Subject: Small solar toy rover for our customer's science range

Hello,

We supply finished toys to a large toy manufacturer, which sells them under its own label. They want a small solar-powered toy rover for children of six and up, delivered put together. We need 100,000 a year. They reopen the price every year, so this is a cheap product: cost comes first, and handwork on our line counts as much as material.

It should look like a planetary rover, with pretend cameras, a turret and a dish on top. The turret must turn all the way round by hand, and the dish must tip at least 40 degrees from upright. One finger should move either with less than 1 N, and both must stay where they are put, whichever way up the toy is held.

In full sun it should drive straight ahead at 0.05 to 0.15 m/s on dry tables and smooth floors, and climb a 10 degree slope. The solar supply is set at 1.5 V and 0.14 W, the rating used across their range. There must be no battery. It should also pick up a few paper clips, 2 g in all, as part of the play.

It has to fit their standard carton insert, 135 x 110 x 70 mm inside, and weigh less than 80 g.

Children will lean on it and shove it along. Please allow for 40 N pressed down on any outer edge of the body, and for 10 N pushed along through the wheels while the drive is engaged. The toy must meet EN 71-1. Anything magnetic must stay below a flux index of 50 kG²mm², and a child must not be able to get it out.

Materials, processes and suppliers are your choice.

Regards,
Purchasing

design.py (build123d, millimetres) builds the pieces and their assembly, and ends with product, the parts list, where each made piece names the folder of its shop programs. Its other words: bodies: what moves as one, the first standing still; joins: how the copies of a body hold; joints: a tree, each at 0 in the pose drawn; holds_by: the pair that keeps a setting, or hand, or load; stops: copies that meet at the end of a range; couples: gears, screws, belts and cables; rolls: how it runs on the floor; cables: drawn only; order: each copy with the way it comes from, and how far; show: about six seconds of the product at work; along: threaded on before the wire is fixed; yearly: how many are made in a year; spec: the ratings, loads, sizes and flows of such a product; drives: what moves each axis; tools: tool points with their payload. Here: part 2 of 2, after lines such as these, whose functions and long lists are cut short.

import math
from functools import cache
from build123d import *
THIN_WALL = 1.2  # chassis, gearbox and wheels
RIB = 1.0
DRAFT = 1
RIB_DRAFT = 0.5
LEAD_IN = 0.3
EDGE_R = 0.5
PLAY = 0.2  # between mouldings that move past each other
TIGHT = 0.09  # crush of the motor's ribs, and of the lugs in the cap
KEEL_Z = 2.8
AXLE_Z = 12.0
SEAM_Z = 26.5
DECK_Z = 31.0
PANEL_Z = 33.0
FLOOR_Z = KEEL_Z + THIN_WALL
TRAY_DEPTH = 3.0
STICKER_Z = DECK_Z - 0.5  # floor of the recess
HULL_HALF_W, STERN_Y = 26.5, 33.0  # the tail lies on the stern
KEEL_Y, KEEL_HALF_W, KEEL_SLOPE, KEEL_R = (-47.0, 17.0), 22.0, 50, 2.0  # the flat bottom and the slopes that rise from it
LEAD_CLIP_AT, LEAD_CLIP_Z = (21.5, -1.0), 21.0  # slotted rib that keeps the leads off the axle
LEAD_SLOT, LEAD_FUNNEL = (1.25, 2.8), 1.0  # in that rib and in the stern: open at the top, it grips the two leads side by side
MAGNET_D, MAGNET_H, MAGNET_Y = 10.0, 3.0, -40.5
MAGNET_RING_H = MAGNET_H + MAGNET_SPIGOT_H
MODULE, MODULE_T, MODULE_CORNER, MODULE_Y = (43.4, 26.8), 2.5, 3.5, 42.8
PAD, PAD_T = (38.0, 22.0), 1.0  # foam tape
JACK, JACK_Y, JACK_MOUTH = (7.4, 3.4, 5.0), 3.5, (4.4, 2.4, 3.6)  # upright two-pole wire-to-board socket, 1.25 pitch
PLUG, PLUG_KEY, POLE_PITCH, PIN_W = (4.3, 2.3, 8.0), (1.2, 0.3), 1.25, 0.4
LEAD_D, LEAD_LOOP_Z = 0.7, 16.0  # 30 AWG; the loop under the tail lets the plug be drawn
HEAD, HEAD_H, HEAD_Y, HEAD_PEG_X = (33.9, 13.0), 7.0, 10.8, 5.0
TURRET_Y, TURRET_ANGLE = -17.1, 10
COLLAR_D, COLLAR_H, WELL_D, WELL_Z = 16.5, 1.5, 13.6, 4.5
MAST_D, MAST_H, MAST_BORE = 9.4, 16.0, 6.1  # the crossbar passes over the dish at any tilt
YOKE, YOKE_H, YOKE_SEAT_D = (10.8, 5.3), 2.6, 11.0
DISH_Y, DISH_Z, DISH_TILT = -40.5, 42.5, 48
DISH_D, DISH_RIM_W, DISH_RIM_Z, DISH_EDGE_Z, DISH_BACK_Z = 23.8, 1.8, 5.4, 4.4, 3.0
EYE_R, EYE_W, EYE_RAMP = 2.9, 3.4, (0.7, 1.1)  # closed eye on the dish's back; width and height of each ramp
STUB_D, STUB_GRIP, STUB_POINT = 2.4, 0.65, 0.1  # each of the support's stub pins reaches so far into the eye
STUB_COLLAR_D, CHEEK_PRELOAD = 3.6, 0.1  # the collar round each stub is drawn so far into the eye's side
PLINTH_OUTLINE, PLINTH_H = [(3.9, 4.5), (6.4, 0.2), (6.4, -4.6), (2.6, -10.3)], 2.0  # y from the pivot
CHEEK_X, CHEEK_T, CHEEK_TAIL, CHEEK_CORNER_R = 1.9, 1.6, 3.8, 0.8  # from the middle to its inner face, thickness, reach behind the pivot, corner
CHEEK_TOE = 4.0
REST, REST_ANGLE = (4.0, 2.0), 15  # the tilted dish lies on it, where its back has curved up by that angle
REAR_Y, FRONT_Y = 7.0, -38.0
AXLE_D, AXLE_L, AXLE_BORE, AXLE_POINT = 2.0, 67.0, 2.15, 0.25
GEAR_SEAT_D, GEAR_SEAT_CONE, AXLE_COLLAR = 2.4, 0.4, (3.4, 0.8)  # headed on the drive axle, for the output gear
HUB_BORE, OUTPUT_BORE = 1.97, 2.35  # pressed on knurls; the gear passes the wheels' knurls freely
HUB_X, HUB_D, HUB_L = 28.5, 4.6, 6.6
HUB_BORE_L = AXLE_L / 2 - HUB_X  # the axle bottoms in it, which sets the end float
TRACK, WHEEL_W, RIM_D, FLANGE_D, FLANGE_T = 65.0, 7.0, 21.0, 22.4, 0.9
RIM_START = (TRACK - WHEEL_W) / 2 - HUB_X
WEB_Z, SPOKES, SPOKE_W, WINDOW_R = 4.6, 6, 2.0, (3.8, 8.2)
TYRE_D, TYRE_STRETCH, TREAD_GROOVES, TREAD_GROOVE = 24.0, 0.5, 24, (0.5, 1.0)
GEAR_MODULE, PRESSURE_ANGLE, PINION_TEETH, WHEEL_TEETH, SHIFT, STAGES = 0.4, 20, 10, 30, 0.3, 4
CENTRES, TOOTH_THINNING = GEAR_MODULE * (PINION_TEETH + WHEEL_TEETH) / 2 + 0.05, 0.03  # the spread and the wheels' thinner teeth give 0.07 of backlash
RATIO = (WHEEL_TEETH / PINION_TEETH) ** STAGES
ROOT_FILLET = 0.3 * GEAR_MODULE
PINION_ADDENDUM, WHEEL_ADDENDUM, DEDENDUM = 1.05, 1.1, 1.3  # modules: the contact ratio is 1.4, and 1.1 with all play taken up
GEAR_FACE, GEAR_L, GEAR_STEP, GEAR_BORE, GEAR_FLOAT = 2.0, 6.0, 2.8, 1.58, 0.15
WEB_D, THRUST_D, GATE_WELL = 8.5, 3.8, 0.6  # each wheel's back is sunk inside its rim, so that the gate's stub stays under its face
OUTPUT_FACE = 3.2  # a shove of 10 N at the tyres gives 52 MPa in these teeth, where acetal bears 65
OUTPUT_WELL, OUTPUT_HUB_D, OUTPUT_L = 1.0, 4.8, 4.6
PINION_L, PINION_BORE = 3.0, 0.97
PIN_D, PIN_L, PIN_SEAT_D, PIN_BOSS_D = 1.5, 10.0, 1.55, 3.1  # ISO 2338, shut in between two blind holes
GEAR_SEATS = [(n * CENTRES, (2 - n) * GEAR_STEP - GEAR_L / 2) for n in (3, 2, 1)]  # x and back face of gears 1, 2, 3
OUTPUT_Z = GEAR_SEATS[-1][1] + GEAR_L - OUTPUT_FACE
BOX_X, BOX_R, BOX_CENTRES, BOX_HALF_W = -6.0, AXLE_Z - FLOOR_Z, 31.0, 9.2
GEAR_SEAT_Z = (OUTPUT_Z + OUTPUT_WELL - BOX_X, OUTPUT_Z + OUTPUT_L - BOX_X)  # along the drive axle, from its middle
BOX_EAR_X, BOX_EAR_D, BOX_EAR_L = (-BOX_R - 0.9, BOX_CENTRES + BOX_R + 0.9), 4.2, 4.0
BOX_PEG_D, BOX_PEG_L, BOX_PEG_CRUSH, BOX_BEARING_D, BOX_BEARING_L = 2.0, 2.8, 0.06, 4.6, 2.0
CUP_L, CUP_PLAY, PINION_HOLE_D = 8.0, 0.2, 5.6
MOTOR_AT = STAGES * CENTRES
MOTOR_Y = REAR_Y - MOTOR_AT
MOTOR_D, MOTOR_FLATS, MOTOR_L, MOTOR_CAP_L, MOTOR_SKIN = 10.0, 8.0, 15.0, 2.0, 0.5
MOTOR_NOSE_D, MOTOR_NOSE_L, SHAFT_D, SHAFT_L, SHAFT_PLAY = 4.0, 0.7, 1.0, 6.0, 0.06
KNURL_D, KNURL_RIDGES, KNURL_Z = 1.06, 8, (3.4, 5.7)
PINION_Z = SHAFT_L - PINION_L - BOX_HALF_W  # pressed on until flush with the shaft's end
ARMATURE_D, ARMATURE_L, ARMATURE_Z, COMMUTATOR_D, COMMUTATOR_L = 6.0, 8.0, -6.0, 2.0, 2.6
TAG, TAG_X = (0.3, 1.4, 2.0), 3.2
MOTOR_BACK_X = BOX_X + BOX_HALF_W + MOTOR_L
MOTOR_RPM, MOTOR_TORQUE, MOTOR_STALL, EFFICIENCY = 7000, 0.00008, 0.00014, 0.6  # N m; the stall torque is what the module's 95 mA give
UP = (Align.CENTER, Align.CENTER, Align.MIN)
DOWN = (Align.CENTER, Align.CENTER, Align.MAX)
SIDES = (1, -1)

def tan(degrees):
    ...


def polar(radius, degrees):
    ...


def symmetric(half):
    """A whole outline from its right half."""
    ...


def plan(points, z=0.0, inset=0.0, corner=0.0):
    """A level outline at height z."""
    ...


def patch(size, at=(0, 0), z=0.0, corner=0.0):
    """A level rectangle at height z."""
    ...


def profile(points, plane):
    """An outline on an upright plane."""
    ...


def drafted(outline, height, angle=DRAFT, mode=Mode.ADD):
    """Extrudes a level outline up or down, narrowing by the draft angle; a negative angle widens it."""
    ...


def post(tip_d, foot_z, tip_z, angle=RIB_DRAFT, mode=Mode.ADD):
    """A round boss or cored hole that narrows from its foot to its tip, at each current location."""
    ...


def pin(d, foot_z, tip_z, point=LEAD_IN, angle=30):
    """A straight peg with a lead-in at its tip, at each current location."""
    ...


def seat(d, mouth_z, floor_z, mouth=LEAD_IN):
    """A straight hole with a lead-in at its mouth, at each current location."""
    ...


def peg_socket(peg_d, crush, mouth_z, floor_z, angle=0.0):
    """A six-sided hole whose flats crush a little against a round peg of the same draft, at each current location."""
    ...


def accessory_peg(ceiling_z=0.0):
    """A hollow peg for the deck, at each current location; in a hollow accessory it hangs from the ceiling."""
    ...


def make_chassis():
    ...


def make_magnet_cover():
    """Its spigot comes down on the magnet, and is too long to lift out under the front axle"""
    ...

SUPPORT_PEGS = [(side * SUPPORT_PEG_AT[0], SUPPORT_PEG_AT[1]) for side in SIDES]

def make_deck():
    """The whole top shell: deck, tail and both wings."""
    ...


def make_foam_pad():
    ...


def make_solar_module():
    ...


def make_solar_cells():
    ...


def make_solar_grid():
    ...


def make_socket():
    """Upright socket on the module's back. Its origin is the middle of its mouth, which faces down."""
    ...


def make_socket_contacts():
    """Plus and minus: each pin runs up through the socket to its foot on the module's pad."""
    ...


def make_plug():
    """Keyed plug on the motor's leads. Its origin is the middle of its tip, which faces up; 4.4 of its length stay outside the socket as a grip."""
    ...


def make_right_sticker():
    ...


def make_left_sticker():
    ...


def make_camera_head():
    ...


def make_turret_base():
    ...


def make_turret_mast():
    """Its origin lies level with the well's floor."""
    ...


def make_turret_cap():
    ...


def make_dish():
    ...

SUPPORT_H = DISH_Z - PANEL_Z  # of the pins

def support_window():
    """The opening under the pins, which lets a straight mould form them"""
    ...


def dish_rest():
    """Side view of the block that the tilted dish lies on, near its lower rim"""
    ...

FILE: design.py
@cache
def make_dish_support():
    """Its origin lies on the deck, under the pivot. Upright, the dish lies on the cheeks; tilted, on the rest.
    The cheeks spread 0.65 for the eye (2.5 % of strain), then press its sides with 4 N and hold 4 mN m."""
    top_z, shoulder = SUPPORT_H + DISH_BACK_Z, (-DISH_BACK_Z, SUPPORT_H)
    with BuildPart() as rest:
        drafted(patch((REST[0], 2 * DISH_D)), SUPPORT_H)
        extrude(dish_rest(), amount=REST[0], both=True, mode=Mode.INTERSECT)
    with BuildPart() as cheek:
        with BuildSketch(Plane.YZ) as side_view:
            with BuildLine():
                Polyline(shoulder, (-CHEEK_TOE, 0), (CHEEK_TAIL + 0.25, 0), (CHEEK_TAIL, top_z), (0, top_z))
                RadiusArc(shoulder, (0, top_z), DISH_BACK_Z)
            make_face()
            fillet(side_view.vertices().group_by(Axis.Y)[-1].sort_by(Axis.X)[-1], CHEEK_CORNER_R)
        extrude(amount=CHEEK_X + 2 * CHEEK_T)
        foot_x, crown_x = CHEEK_X - SUPPORT_H * tan(DRAFT), CHEEK_X + DISH_BACK_Z * tan(DRAFT)
        front_view = [(foot_x, 0), (foot_x + CHEEK_T + 0.2, 0), (crown_x + CHEEK_T - 0.25, top_z), (crown_x, top_z)]
        extrude(profile(front_view, Plane.XZ), amount=top_z, both=True, mode=Mode.INTERSECT)
    with BuildPart() as support:
        drafted(plan(symmetric(PLINTH_OUTLINE)), PLINTH_H)
        fillet(support.edges().group_by(Axis.Z)[-1], LEAD_IN)
        add(cheek.part)
        mirror(cheek.part, Plane.YZ)
        add(rest.part)
        add(support_window(), mode=Mode.SUBTRACT)
        for side in SIDES:
            with Locations(Plane.YZ), Locations((0, SUPPORT_H)):
                for d, reach in ((STUB_COLLAR_D, CHEEK_PRELOAD), (STUB_D, STUB_GRIP)):
                    pin(d, side * (CHEEK_X + CHEEK_T / 2), side * (EYE_W / 2 - reach), point=STUB_POINT)
        with Locations(*SUPPORT_PEGS):
            accessory_peg()
    return support.part


# ---------------------------------------------------------------- gear train


def gear_outline(teeth, shift, addendum, thinning=0.0, start_angle=0.0):
    """Involute teeth, with radial flanks under the base circle."""
    angle, pitch_r = math.radians(PRESSURE_ANGLE), GEAR_MODULE * teeth / 2
    base_r, tip_r, root_r = pitch_r * math.cos(angle), pitch_r + GEAR_MODULE * (addendum + shift), pitch_r - GEAR_MODULE * (DEDENDUM - shift)

    def half_angle(radius):
        roll = math.acos(min(base_r / radius, 1))
        return math.degrees((math.pi / 2 + 2 * shift * math.tan(angle) - thinning / GEAR_MODULE) / teeth + math.tan(angle) - angle - math.tan(roll) + roll)

    radii = [base_r + (tip_r - base_r) * step / 4 for step in range(5)]
    with BuildSketch() as outline:
        with BuildLine():
            for tooth in range(teeth):
                centre = start_angle + tooth * 360 / teeth
                for side in SIDES:
                    Line(polar(root_r, centre + side * half_angle(base_r)), polar(base_r, centre + side * half_angle(base_r)))
                    Spline(*(polar(radius, centre + side * half_angle(radius)) for radius in radii))
                CenterArc((0, 0), tip_r, centre - half_angle(tip_r), 2 * half_angle(tip_r))
                CenterArc((0, 0), root_r, centre + half_angle(base_r), 360 / teeth - 2 * half_angle(base_r))
        make_face()
        fillet([corner for corner in outline.vertices() if math.isclose(math.hypot(corner.X, corner.Y), root_r)], ROOT_FILLET)
    return outline.sketch


@cache
def pinion_outline():
    return gear_outline(PINION_TEETH, SHIFT, PINION_ADDENDUM)


@cache
def wheel_outline():
    return gear_outline(WHEEL_TEETH, -SHIFT, WHEEL_ADDENDUM, TOOTH_THINNING, 180 / WHEEL_TEETH)


@cache
def make_motor_pinion():
    with BuildPart() as pinion:
        extrude(pinion_outline(), amount=PINION_L)
        seat(PINION_BORE, 0, PINION_L)
    return pinion.part


@cache
def make_compound_gear():
    with BuildPart() as gear:
        extrude(wheel_outline(), amount=GEAR_FACE)
        post(WEB_D, 0, GATE_WELL, angle=5, mode=Mode.SUBTRACT)
        post(THRUST_D, GATE_WELL, 0, angle=5)
        extrude(Plane.XY.offset(GEAR_FACE) * pinion_outline(), amount=GEAR_L - GEAR_FACE)
        seat(GEAR_BORE, 0, GEAR_L)
    return gear.part


@cache
def make_output_gear():
    """The web lies in the middle of the rim, and stops on the axle's collar."""
    web_z = OUTPUT_FACE - OUTPUT_WELL
    with BuildPart() as gear:
        extrude(wheel_outline(), amount=OUTPUT_FACE)
        post(WEB_D, 0, OUTPUT_WELL, angle=DRAFT, mode=Mode.SUBTRACT)
        post(WEB_D, OUTPUT_FACE, web_z, angle=DRAFT, mode=Mode.SUBTRACT)
        post(OUTPUT_HUB_D, web_z, OUTPUT_L, angle=DRAFT)
        seat(OUTPUT_BORE, OUTPUT_WELL, OUTPUT_L)
    return gear.part


def motor_outline(z=0.0, grow=0.0):
    """The round can with its two flats."""
    with BuildSketch(Plane.XY.offset(z)) as outline:
        Circle(MOTOR_D / 2 + grow)
        Rectangle(2 * MOTOR_D, MOTOR_FLATS + 2 * grow, mode=Mode.INTERSECT)
    return outline.sketch


def box_outline(inset=0.0):
    with BuildSketch() as outline:
        with Locations((BOX_CENTRES / 2, 0)):
            SlotCenterToCenter(BOX_CENTRES, 2 * (BOX_R - inset))
    return outline.sketch


def gearbox_half(side):
    """The shell on that side of the joint, with its ears, the axle's bearing and a boss for each gear pin."""
    back_z, floor_z = side * BOX_HALF_W, side * (BOX_HALF_W - THIN_WALL)
    with BuildPart() as half:
        drafted(box_outline(), back_z)
        with Locations(*((x, 0) for x in BOX_EAR_X)):
            post(BOX_EAR_D, 0, side * BOX_EAR_L, angle=DRAFT)
        drafted(box_outline(THIN_WALL), floor_z, mode=Mode.SUBTRACT)
        fillet(half.edges().filter_by_position(Axis.Z, floor_z - 0.01, floor_z + 0.01), LEAD_IN)
        post(BOX_BEARING_D, back_z, back_z + side * BOX_BEARING_L, angle=DRAFT)
        seat(AXLE_BORE, floor_z, back_z + side * BOX_BEARING_L)
        for x, gear_z in GEAR_SEATS:
            middle_z = gear_z + GEAR_L / 2
            with Locations((x, 0)):
                post(PIN_BOSS_D, floor_z, middle_z + side * (GEAR_L / 2 + GEAR_FLOAT))
                seat(PIN_SEAT_D, middle_z + side * (GEAR_L / 2 + GEAR_FLOAT), middle_z + side * (PIN_L / 2 + GEAR_FLOAT), mouth=PLAY)
    return half.part


@cache
def make_gearbox_case():
    with BuildPart() as cup:
        drafted(motor_outline(-BOX_HALF_W, CUP_PLAY + THIN_WALL), -CUP_L, RIB_DRAFT)
        drafted(motor_outline(-BOX_HALF_W, CUP_PLAY), -CUP_L, -RIB_DRAFT, mode=Mode.SUBTRACT)
        # four ribs grip the can and centre it; their ends are ramps
        for angle, reach in ((0, MOTOR_D), (90, MOTOR_FLATS), (180, MOTOR_D), (270, MOTOR_FLATS)):
            grip_r, mouth_z = (reach - TIGHT) / 2, -BOX_HALF_W - CUP_L
            ramp = [(grip_r, -BOX_HALF_W), (grip_r, mouth_z + 2), (grip_r + 0.4, mouth_z), (grip_r + 0.6, mouth_z), (grip_r + 0.6, -BOX_HALF_W)]
            extrude(profile(ramp, Plane.XZ.rotated((0, 0, angle))), amount=RIB / 2, both=True)
    with BuildPart() as case:
        add(gearbox_half(-1))
        with Locations((MOTOR_AT, 0)):
            add(cup.part)
            post(PINION_HOLE_D, -BOX_HALF_W, THIN_WALL - BOX_HALF_W, angle=DRAFT, mode=Mode.SUBTRACT)
        with Locations(*((x, 0) for x in BOX_EAR_X)):
            peg_socket(BOX_PEG_D, BOX_PEG_CRUSH, 0, -BOX_PEG_L - PLAY)
    return case.part


@cache
def make_gearbox_cover():
    with BuildPart() as cover:
        add(gearbox_half(1))
        with Locations(*((x, 0) for x in BOX_EAR_X)):
            pin(BOX_PEG_D, 0, -BOX_PEG_L)
    return cover.part


@cache
def make_gear_pin():
    with BuildPart() as dowel:
        Cylinder(PIN_D / 2, PIN_L, align=UP)
        chamfer(dowel.edges().filter_by(GeomType.CIRCLE), 0.15)
    return dowel.part


@cache
def make_motor_can():
    with BuildPart() as can:
        extrude(motor_outline(), amount=MOTOR_CAP_L - MOTOR_L)
        fillet(can.edges().group_by(Axis.Z)[-1], 0.4)
        extrude(motor_outline(-1.0, -MOTOR_SKIN), amount=-MOTOR_L, mode=Mode.SUBTRACT)
        Cylinder(MOTOR_NOSE_D / 2, MOTOR_NOSE_L, align=UP)
        Cylinder((SHAFT_D + SHAFT_PLAY) / 2, MOTOR_L, mode=Mode.SUBTRACT)
    return can.part


@cache
def make_motor_magnets():
    with BuildPart() as magnets:
        extrude(motor_outline(ARMATURE_Z, -MOTOR_SKIN), amount=ARMATURE_L / 2, both=True)
        with Locations((0, 0, ARMATURE_Z)):
            Cylinder(ARMATURE_D / 2 + LEAD_IN, ARMATURE_L, mode=Mode.SUBTRACT)
            Box(ARMATURE_D / 2, MOTOR_D, ARMATURE_L, mode=Mode.SUBTRACT)
    return magnets.part


@cache
def make_motor_end_cap():
    with BuildPart() as cap:
        extrude(motor_outline(-MOTOR_L), amount=MOTOR_CAP_L)
        with Locations((0, 0, 0.5 - MOTOR_L)):
            Cylinder((SHAFT_D + SHAFT_PLAY) / 2, MOTOR_CAP_L, align=UP, mode=Mode.SUBTRACT)
    return cap.part


@cache
def make_motor_terminals():
    with BuildPart() as tags:
        with Locations(*((side * TAG_X, 0, -MOTOR_L) for side in SIDES)):
            Box(*TAG, align=DOWN)
    return tags.part


@cache
def make_motor_rotor():
    with BuildPart() as rotor:
        pin(SHAFT_D, 0.6 - MOTOR_L, SHAFT_L, point=0.15)
        knurl = [polar(radius, (ridge + part) * 360 / KNURL_RIDGES) for ridge in range(KNURL_RIDGES) for part, radius in ((0, KNURL_D / 2), (0.5, SHAFT_D / 2 - 0.06))]
        extrude(plan(knurl, KNURL_Z[0]), amount=KNURL_Z[1] - KNURL_Z[0])
        with Locations((0, 0, ARMATURE_Z)):
            Cylinder(ARMATURE_D / 2, ARMATURE_L)
            with PolarLocations(ARMATURE_D / 2, 3):
                Box(1.6, 0.8, ARMATURE_L, mode=Mode.SUBTRACT)
        with Locations((0, 0, ARMATURE_Z - ARMATURE_L / 2)):
            Cylinder(COMMUTATOR_D / 2, COMMUTATOR_L, align=DOWN)
    return rotor.part


# ---------------------------------------------------------------- wheels, axles and magnet


@cache
def make_axle():
    """Lightly knurled under each wheel, to 2.1, so that it still passes its bores."""
    with BuildPart() as axle:
        Cylinder(AXLE_D / 2, AXLE_L)
        chamfer(axle.edges().filter_by(GeomType.CIRCLE), AXLE_POINT)
    return axle.part


@cache
def make_drive_axle():
    """The same wire with a collar and a knurled seat for the output gear, which is larger than the wheels' knurls."""
    collar_z, end_z = GEAR_SEAT_Z
    cone = math.degrees(math.atan((GEAR_SEAT_D - AXLE_D) / 2 / GEAR_SEAT_CONE))
    with BuildPart() as axle:
        add(make_axle())
        pin(GEAR_SEAT_D, collar_z, end_z + GEAR_SEAT_CONE, GEAR_SEAT_CONE, cone)
        with Locations((0, 0, collar_z)):
            Cylinder(AXLE_COLLAR[0] / 2, AXLE_COLLAR[1], align=DOWN)
    return axle.part


@cache
def make_wheel():
    """Its origin is the inner end of the hub."""
    rim_r, inner_r, rim_end, web_end = RIM_D / 2, RIM_D / 2 - THIN_WALL, RIM_START + WHEEL_W, WEB_Z + THIN_WALL
    flange_z, hub_r, lean = RIM_START + FLANGE_T, HUB_D / 2, 0.08
    with BuildPart() as wheel:
        with BuildSketch(Plane.XZ) as section:
            Polygon(
                (0, 0), (hub_r, 0), (hub_r + lean, WEB_Z), (inner_r - lean, WEB_Z), (inner_r, RIM_START), (FLANGE_D / 2 - lean / 4, RIM_START), (FLANGE_D / 2, flange_z),
                (rim_r + lean / 2, flange_z), (rim_r - lean / 2, rim_end - LEAD_IN), (rim_r - LEAD_IN, rim_end), (inner_r, rim_end), (inner_r - lean, web_end),
                (hub_r + 0.4, web_end), (hub_r - 0.4, HUB_L), (0, HUB_L), align=None,
            )  # fmt: skip
            fillet([corner for corner in section.vertices() if math.isclose(corner.Y, WEB_Z) or math.isclose(corner.Y, web_end)], EDGE_R)
        revolve(axis=Axis.Z)
        with BuildSketch(Plane.XY.offset(WEB_Z)) as windows:
            Circle(WINDOW_R[1])
            Circle(WINDOW_R[0], mode=Mode.SUBTRACT)
            with PolarLocations(rim_r / 2, SPOKES):
                Rectangle(rim_r, SPOKE_W, mode=Mode.SUBTRACT)
            fillet(windows.vertices(), EDGE_R)
        extrude(amount=THIN_WALL, mode=Mode.SUBTRACT)
        seat(HUB_BORE, 0, HUB_BORE_L)
    return wheel.part


TYRE_W = WHEEL_W - FLANGE_T


@cache
def make_tyre():
    with BuildPart() as tyre:
        with BuildSketch():
            Circle(TYRE_D / 2)
            Circle((RIM_D - TYRE_STRETCH) / 2, mode=Mode.SUBTRACT)
            with PolarLocations(TYRE_D / 2, TREAD_GROOVES, start_angle=180 / TREAD_GROOVES):
                RectangleRounded(2 * TREAD_GROOVE[0], TREAD_GROOVE[1], PLAY, mode=Mode.SUBTRACT)
        extrude(amount=TYRE_W)
    return tyre.part


@cache
def make_magnet():
    with BuildPart() as magnet:
        Cylinder(MAGNET_D / 2, MAGNET_H, align=UP)
    return magnet.part


# ---------------------------------------------------------------- assembly

MODULE_Z = DECK_Z - TRAY_DEPTH + PAD_T
JACK_AT = (0, MODULE_Y + JACK_Y, MODULE_Z - JACK[2])

if __name__ == "__main__":
    gearbox = Location(Plane((BOX_X, REAR_Y, AXLE_Z), x_dir=(0, -1, 0), z_dir=(-1, 0, 0)))
    motor = gearbox * Location((MOTOR_AT, 0, -BOX_HALF_W))
    module = Location((0, MODULE_Y, MODULE_Z))
    turret = Location((0, TURRET_Y, PANEL_Z + WELL_Z), TURRET_ANGLE)
    hubs = [Location((side * HUB_X, y, AXLE_Z), (0, side * 90, 0)) for y in (REAR_Y, FRONT_Y) for side in SIDES]
    assembly = Compound(children=[
        Location() * make_chassis(),  # Chassis-1
        Location((0, MAGNET_Y, FLOOR_Z)) * make_magnet(),  # Magnet-1
        Location((0, MAGNET_Y, FLOOR_Z + MAGNET_RING_H)) * make_magnet_cover(),  # Magnet cover-1
        gearbox * make_gearbox_case(),  # Gearbox case-1
        gearbox * make_gearbox_cover(),  # Gearbox cover-1
        motor * make_motor_can(),  # Motor can-1
        motor * make_motor_magnets(),  # Motor magnets-1
        motor * make_motor_end_cap(),  # Motor end cap-1
        motor * make_motor_terminals(),  # Motor terminals-1
        motor * make_motor_rotor(),  # Motor rotor-1
        gearbox * Location((MOTOR_AT, 0, PINION_Z)) * make_motor_pinion(),  # Motor pinion-1
        *[gearbox * Location((x, 0, z + (GEAR_L - PIN_L) / 2)) * make_gear_pin() for x, z in GEAR_SEATS],  # Gear pin
        *[gearbox * Location((x, 0, z)) * make_compound_gear() for x, z in GEAR_SEATS],  # Compound gear
        gearbox * Location((0, 0, OUTPUT_Z)) * make_output_gear(),  # Output gear-1
        Location((0, REAR_Y, AXLE_Z), (0, -90, 0)) * make_drive_axle(),  # Drive axle-1
        Location((0, FRONT_Y, AXLE_Z), (0, -90, 0)) * make_axle(),  # Axle-1
        *[hub * make_wheel() for hub in hubs],  # Wheel
        *[hub * Location((0, 0, RIM_START + FLANGE_T)) * make_tyre() for hub in hubs],  # Tyre
        module * Location((0, 0, -PAD_T)) * make_foam_pad(),  # Foam pad-1
        module * make_solar_module(),  # Solar module-1
        module * make_solar_cells(),  # Solar cells-1
        module * make_solar_grid(),  # Solar grid-1
        Location(JACK_AT) * make_socket(),  # Socket-1
        Location(JACK_AT) * make_socket_contacts(),  # Socket contacts-1
        Location(JACK_AT) * Location((0, 0, JACK_MOUTH[2])) * make_plug(),  # Plug-1
        Location((0, 0, STICKER_Z)) * make_right_sticker(),  # Right sticker-1
        Location((0, 0, STICKER_Z)) * make_left_sticker(),  # Left sticker-1
        Location() * make_deck(),  # Deck-1
        Location((0, HEAD_Y, PANEL_Z)) * make_camera_head(),  # Camera head-1
        Location((0, TURRET_Y, PANEL_Z)) * make_turret_base(),  # Turret base-1
        turret * make_turret_mast(),  # Turret mast-1
        turret * Location((0, 0, MAST_H + YOKE_H)) * make_turret_cap(),  # Turret cap-1
        Location((0, DISH_Y, PANEL_Z)) * make_dish_support(),  # Dish support-1
        Location((0, DISH_Y, DISH_Z), (DISH_TILT, 0, 0)) * make_dish(),  # Dish-1
    ])  # fmt: skip


def lead(side, colour):
    """One lead from its tag on the motor, through the clip and the slot in the stern, round a slack loop to its pole of the plug."""
    x, slot_x = side * POLE_PITCH / 2, side * LEAD_SLOT[0] / 5
    clip_z, stern_z = (top_z - LEAD_SLOT[1] + LEAD_D for top_z in (LEAD_CLIP_Z, SEAM_Z))
    return {"d": LEAD_D, "finish": colour, "through": [
        ["chassis", [MOTOR_BACK_X + TAG[2] / 2, MOTOR_Y + side * TAG_X, AXLE_Z + TAG[1] / 2], [0, 0, 1]],
        ["chassis", [LEAD_CLIP_AT[0] - 1 + 2 * x, MOTOR_Y + side * TAG_X + 7, clip_z], [0, 1, 0]],
        ["chassis", [LEAD_CLIP_AT[0] + slot_x, LEAD_CLIP_AT[1], clip_z], [0, 1, 0]],
        ["chassis", [LEAD_CLIP_AT[0] / 2, KEEL_Y[1] + x, (clip_z + stern_z) / 2], [-1, 0, 0]],
        ["chassis", [slot_x, STERN_Y - 4, stern_z], [0, 1, 0]],
        ["chassis", [slot_x, STERN_Y + 1, stern_z], [0, 1, 0]],
        ["chassis", [x, JACK_AT[1] - 3.5, LEAD_LOOP_Z], [0, 1, 0]],
        ["chassis", [x, JACK_AT[1], JACK_AT[2] + JACK_MOUTH[2] - PLUG[2]], [0, 0, 1]],
    ]}  # fmt: skip


WHITE = "#d9dadd plastic"
MOTOR = "brushed DC solar motor M20, 10 x 8 x 15, 1.5 V, 7000 rpm, 60 mA, knurled shaft"
SOLAR = "small solar panel 1.5 V 0.14 W, 43 x 27 x 2.5, epoxy, with a two-pole socket"
X, Y, Z = [1, 0, 0], [0, 1, 0], [0, 0, 1]
MINUS_X, MINUS_Y, MINUS_Z = [-1, 0, 0], [0, -1, 0], [0, 0, -1]
STAGE = -PINION_TEETH / WHEEL_TEETH

product = {
    "name": "Solar toy rover",
    "yearly": 100000,
    "pieces": {
        "Chassis": {"folder": "chassis", "material": "ABS", "finish": WHITE},
        "Deck": {"folder": "deck", "material": "ABS", "finish": WHITE},
        "Right sticker": {"folder": "right_sticker", "material": "PET", "finish": "#0a55a0 plastic"},
        "Left sticker": {"folder": "left_sticker", "material": "PET", "finish": "#0a55a0 plastic"},
        "Camera head": {"folder": "camera_head", "material": "ABS", "finish": WHITE},
        "Turret base": {"folder": "turret_base", "material": "ABS", "finish": WHITE},
        "Turret mast": {"folder": "turret_mast", "material": "ABS", "finish": WHITE},
        "Turret cap": {"folder": "turret_cap", "material": "PP", "finish": "#dcdccd plastic"},
        "Dish support": {"folder": "dish_support", "material": "ABS", "finish": WHITE},
        "Dish": {"folder": "dish", "material": "ABS", "finish": WHITE},
        "Gearbox case": {"folder": "gearbox_case", "material": "ABS", "finish": "dark grey plastic"},
        "Gearbox cover": {"folder": "gearbox_cover", "material": "ABS", "finish": "dark grey plastic"},
        "Motor pinion": {"folder": "motor_pinion", "material": "acetal (POM)", "finish": "#eeeadb plastic"},
        "Compound gear": {"folder": "compound_gear", "material": "acetal (POM)", "finish": "#eeeadb plastic"},
        "Output gear": {"folder": "output_gear", "material": "acetal (POM)", "finish": "#eeeadb plastic"},
        "Axle": {"folder": "axle", "material": "cold-heading steel C10C", "finish": "nickel"},
        "Drive axle": {"folder": "drive_axle", "material": "cold-heading steel C10C", "finish": "nickel"},
        "Wheel": {"folder": "wheel", "material": "ABS", "finish": WHITE},
        "Tyre": {"folder": "tyre", "material": "TPE", "finish": "black rubber"},
        "Magnet cover": {"folder": "magnet_cover", "material": "ABS", "finish": WHITE},
        "Foam pad": {"folder": "foam_pad", "material": "foam", "finish": "white foam"},
        "Gear pin": {"bought": "ISO2338 1.5x10"},
        "Magnet": {"bought": "ferrite disc magnet Y10, 10 x 3", "material": "ferrite", "finish": "dark grey", "grams": 1.1},
        "Motor can": {"bought": MOTOR, "material": "steel", "finish": "zinc steel", "grams": 1.6},
        "Motor magnets": {"bought": MOTOR, "material": "ferrite", "finish": "dark grey", "grams": 0.8},
        "Motor end cap": {"bought": MOTOR, "material": "PA6", "finish": "black plastic", "grams": 0.2},
        "Motor terminals": {"bought": MOTOR, "material": "brass", "finish": "brass"},
        "Motor rotor": {"bought": MOTOR, "material": "steel", "finish": "steel", "grams": 1.2},
        "Solar module": {"bought": SOLAR, "material": "fibreglass and epoxy", "finish": "#060608 plastic", "grams": 4.2},
        "Solar cells": {"bought": SOLAR, "material": "silicon", "finish": "#0a0916 plastic", "grams": 0.4},
        "Solar grid": {"bought": SOLAR, "material": "tinned copper", "finish": "#a09eb8 plastic", "grams": 0.1},
        "Socket": {"bought": SOLAR, "material": "PA6", "finish": "#eeeadb plastic", "grams": 0.15},
        "Socket contacts": {"bought": SOLAR, "material": "brass", "finish": "tinned"},
        "Plug": {"bought": "keyed two-pole plug, 1.25 pitch, 1 A, crimped on the leads", "material": "PA6", "finish": "#eeeadb plastic", "grams": 0.1},
    },
    "bodies": {
        "chassis": ["Chassis-1"],
        "rotor": ["Motor rotor-1", "Motor pinion-1"],
        "gear 1": ["Compound gear-1"],
        "gear 2": ["Compound gear-2"],
        "gear 3": ["Compound gear-3"],
        "rear wheels": ["Drive axle-1", "Output gear-1", "Wheel-1", "Wheel-2", "Tyre-1", "Tyre-2"],
        "front wheels": ["Axle-1", "Wheel-3", "Wheel-4", "Tyre-3", "Tyre-4"],
        "turret": ["Turret mast-1", "Turret cap-1"],
        "dish": ["Dish-1"],
    },
    "joins": [
        ["Magnet cover-1", "Chassis-1", "weld"],  # ultrasonic
        ["Motor can-1", "Gearbox case-1", "press"],  # the ribs only centre it: its flats key it, and a rib of the chassis stands behind it
        ["Motor pinion-1", "Motor rotor-1", "press"],
        ["Gearbox cover-1", "Gearbox case-1", "press"],  # the pegs hold it for handling; then the guides of the chassis keep it shut
        ["Output gear-1", "Drive axle-1", "press"],
        *[[f"Wheel-{n}", "Drive axle-1" if n < 3 else "Axle-1", "press"] for n in (1, 2, 3, 4)],
        *[[f"Tyre-{n}", f"Wheel-{n}", "press"] for n in (1, 2, 3, 4)],  # stretched on
        ["Foam pad-1", "Deck-1", "glue"],
        ["Solar module-1", "Foam pad-1", "glue"],
        ["Solar cells-1", "Solar module-1", "glue"],
        ["Solar grid-1", "Solar cells-1", "solder"],
        ["Socket contacts-1", "Solar module-1", "solder"],
        ["Plug-1", "Socket-1", "press"],
        ["Right sticker-1", "Deck-1", "glue"],
        ["Left sticker-1", "Deck-1", "glue"],
        ["Deck-1", "Chassis-1", "snap"],
        ["Camera head-1", "Deck-1", "press"],
        ["Turret base-1", "Deck-1", "press"],
        ["Dish support-1", "Deck-1", "press"],
        ["Turret cap-1", "Turret mast-1", "snap"],
        ["Turret mast-1", "Turret base-1", "snap"],
        ["Dish-1", "Dish support-1", "snap"],
    ],
    "joints": [
        {"name": "rear axle", "type": "hinge", "on": "chassis", "moves": "rear wheels", "at": [0, REAR_Y, AXLE_Z], "axis": X},
        {"name": "front axle", "type": "hinge", "on": "chassis", "moves": "front wheels", "at": [0, FRONT_Y, AXLE_Z], "axis": X},
        *[{"name": f"gear {n}", "type": "hinge", "on": "chassis", "moves": f"gear {n}", "at": [BOX_X - z - GEAR_L / 2, REAR_Y - x, AXLE_Z], "axis": X} for n, (x, z) in enumerate(GEAR_SEATS, 1)],
        {"name": "motor", "type": "hinge", "on": "chassis", "moves": "rotor", "at": [BOX_X + BOX_HALF_W, MOTOR_Y, AXLE_Z], "axis": X},
        # Moulded leaf springs hold the two hand-set joints: the mast's legs in the base, and the cheeks on the dish's eye.
        {"name": "turret", "type": "hinge", "on": "chassis", "moves": "turret", "at": [0, TURRET_Y, PANEL_Z + WELL_Z], "axis": Z, "holds_by": ["Turret mast-1", "Turret base-1"]},
        {"name": "dish", "type": "hinge", "on": "chassis", "moves": "dish", "at": [0, DISH_Y, DISH_Z], "axis": MINUS_X, "range": [0, DISH_TILT], "holds_by": ["Dish-1", "Dish support-1"]},
    ],
    "stops": [{"joint": "dish", "at": angle, "between": ["Dish-1", "Dish support-1"]} for angle in (0, DISH_TILT)],
    "couples": [
        {"follows": "gear 3", "drive": "rear axle", "ratio": 1 / STAGE, "between": ["Compound gear-3", "Output gear-1"]},
        {"follows": "gear 2", "drive": "gear 3", "ratio": 1 / STAGE, "between": ["Compound gear-2", "Compound gear-3"]},
        {"follows": "gear 1", "drive": "gear 2", "ratio": 1 / STAGE, "between": ["Compound gear-1", "Compound gear-2"]},
        {"follows": "motor", "drive": "gear 1", "ratio": 1 / STAGE, "between": ["Motor pinion-1", "Compound gear-1"]},
    ],
    "drives": [{"joint": "rear axle", "by": ["Motor can-1", "Motor rotor-1"], "rated": MOTOR_TORQUE * RATIO * EFFICIENCY, "peak": MOTOR_STALL * RATIO * EFFICIENCY, "speed": MOTOR_RPM * 6 / RATIO, "brake": False}],
    "tools": [{"on": "Magnet-1", "at": [0, MAGNET_Y, KEEL_Z], "payload_kg": 0.002}],  # the magnet picks up a few paper clips through the floor
    "rolls": {"along": MINUS_Y, "wheels": [["rear axle", "Tyre-1"], ["front axle", "Tyre-3"]], "driven_by": "rear axle"},
    # One rail: the solar module gives 1.5 V and 90 mA in full sun, and 95 mA at most into a stalled motor, so it needs no fuse.
    # It feeds the motor (60 mA running) directly, through the socket, the plug and a red and a black 30 AWG lead.
    # There is no driver, switch, brake or sensor: shade stops the rover.
    "cables": [lead(1, "red plastic"), lead(-1, "black plastic")],
    "order": [
        {"put": ["Chassis-1"]},
        {"put": ["Magnet-1"], "from": Z, "travel": 30},
        {"put": ["Magnet cover-1"], "from": Z, "travel": 30},
        {"group": "gearbox", "steps": [
            {"put": ["Gearbox case-1"]},
            {"group": "motor", "steps": [
                {"put": ["Motor can-1", "Motor magnets-1", "Motor end cap-1", "Motor terminals-1", "Motor rotor-1"]},
                {"put": ["Motor pinion-1"], "from": MINUS_X, "travel": 8},
            ]},
            {"put": ["@motor"], "from": X, "travel": 20},
            {"put": ["Gear pin-1", "Gear pin-2", "Gear pin-3"], "from": MINUS_X, "travel": 15},
            *[{"put": [f"Compound gear-{n}"], "from": MINUS_X, "travel": 15} for n in (1, 2, 3)],
            {"group": "driven axle", "steps": [{"put": ["Drive axle-1"]}, {"put": ["Output gear-1"], "from": MINUS_X, "travel": 30}]},
            {"put": ["@driven axle"], "from": MINUS_X, "travel": 50},
            {"put": ["Gearbox cover-1"], "from": MINUS_X, "travel": 35},
        ]},
        {"put": ["@gearbox"], "from": Z, "travel": 30},  # its leads drop into the clip and the stern's slot, and the plug hangs outside
        {"put": ["Axle-1"], "from": X, "travel": 70},
        {"group": "top shell", "steps": [
            {"put": ["Deck-1"]},
            {"put": ["Camera head-1"], "from": Z, "travel": 10},
            {"put": ["Turret base-1"], "from": Z, "travel": 12},
            {"put": ["Dish support-1"], "from": Z, "travel": 10},
            {"put": ["Right sticker-1", "Left sticker-1"], "from": Z, "travel": 5},
            {"put": ["Foam pad-1"], "from": Z, "travel": 8},
            {"put": ["Solar module-1", "Solar cells-1", "Solar grid-1", "Socket-1", "Socket contacts-1"], "from": Z, "travel": 10},
        ]},
        {"put": ["@top shell"], "from": Z, "travel": 25},
        {"put": ["Plug-1"], "from": MINUS_Z, "travel": 5},
        *[step for n, way in enumerate((X, MINUS_X, X, MINUS_X), 1) for step in (
            {"group": f"wheel {n}", "steps": [{"put": [f"Wheel-{n}"]}, {"put": [f"Tyre-{n}"], "from": way, "travel": 10}]},
            {"put": [f"@wheel {n}"], "from": way, "travel": 25},
        )],
        {"put": ["Turret mast-1"], "from": Z, "travel": 20},
        {"put": ["Turret cap-1"], "from": Z, "travel": 8},
        {"put": ["Dish-1"], "from": [0, *polar(1, 90 + DISH_TILT)], "travel": 12},
    ],
    "show": [
        {"move": {"rear axle": 720}, "seconds": 1.6, "steady": True},
        {"move": {"dish": DISH_TILT * 0.7}, "seconds": 0.6},
        {"move": {"turret": 360}, "seconds": 1.6},
        {"move": {"dish": DISH_TILT}, "seconds": 0.4},
        {"move": {"rear axle": 1440, "dish": 0}, "seconds": 1.6, "steady": True},
    ],
    "spec": {"size": [120, 95, 62], "grams": 60, "volts": 1.5, "watts": 0.14},
}
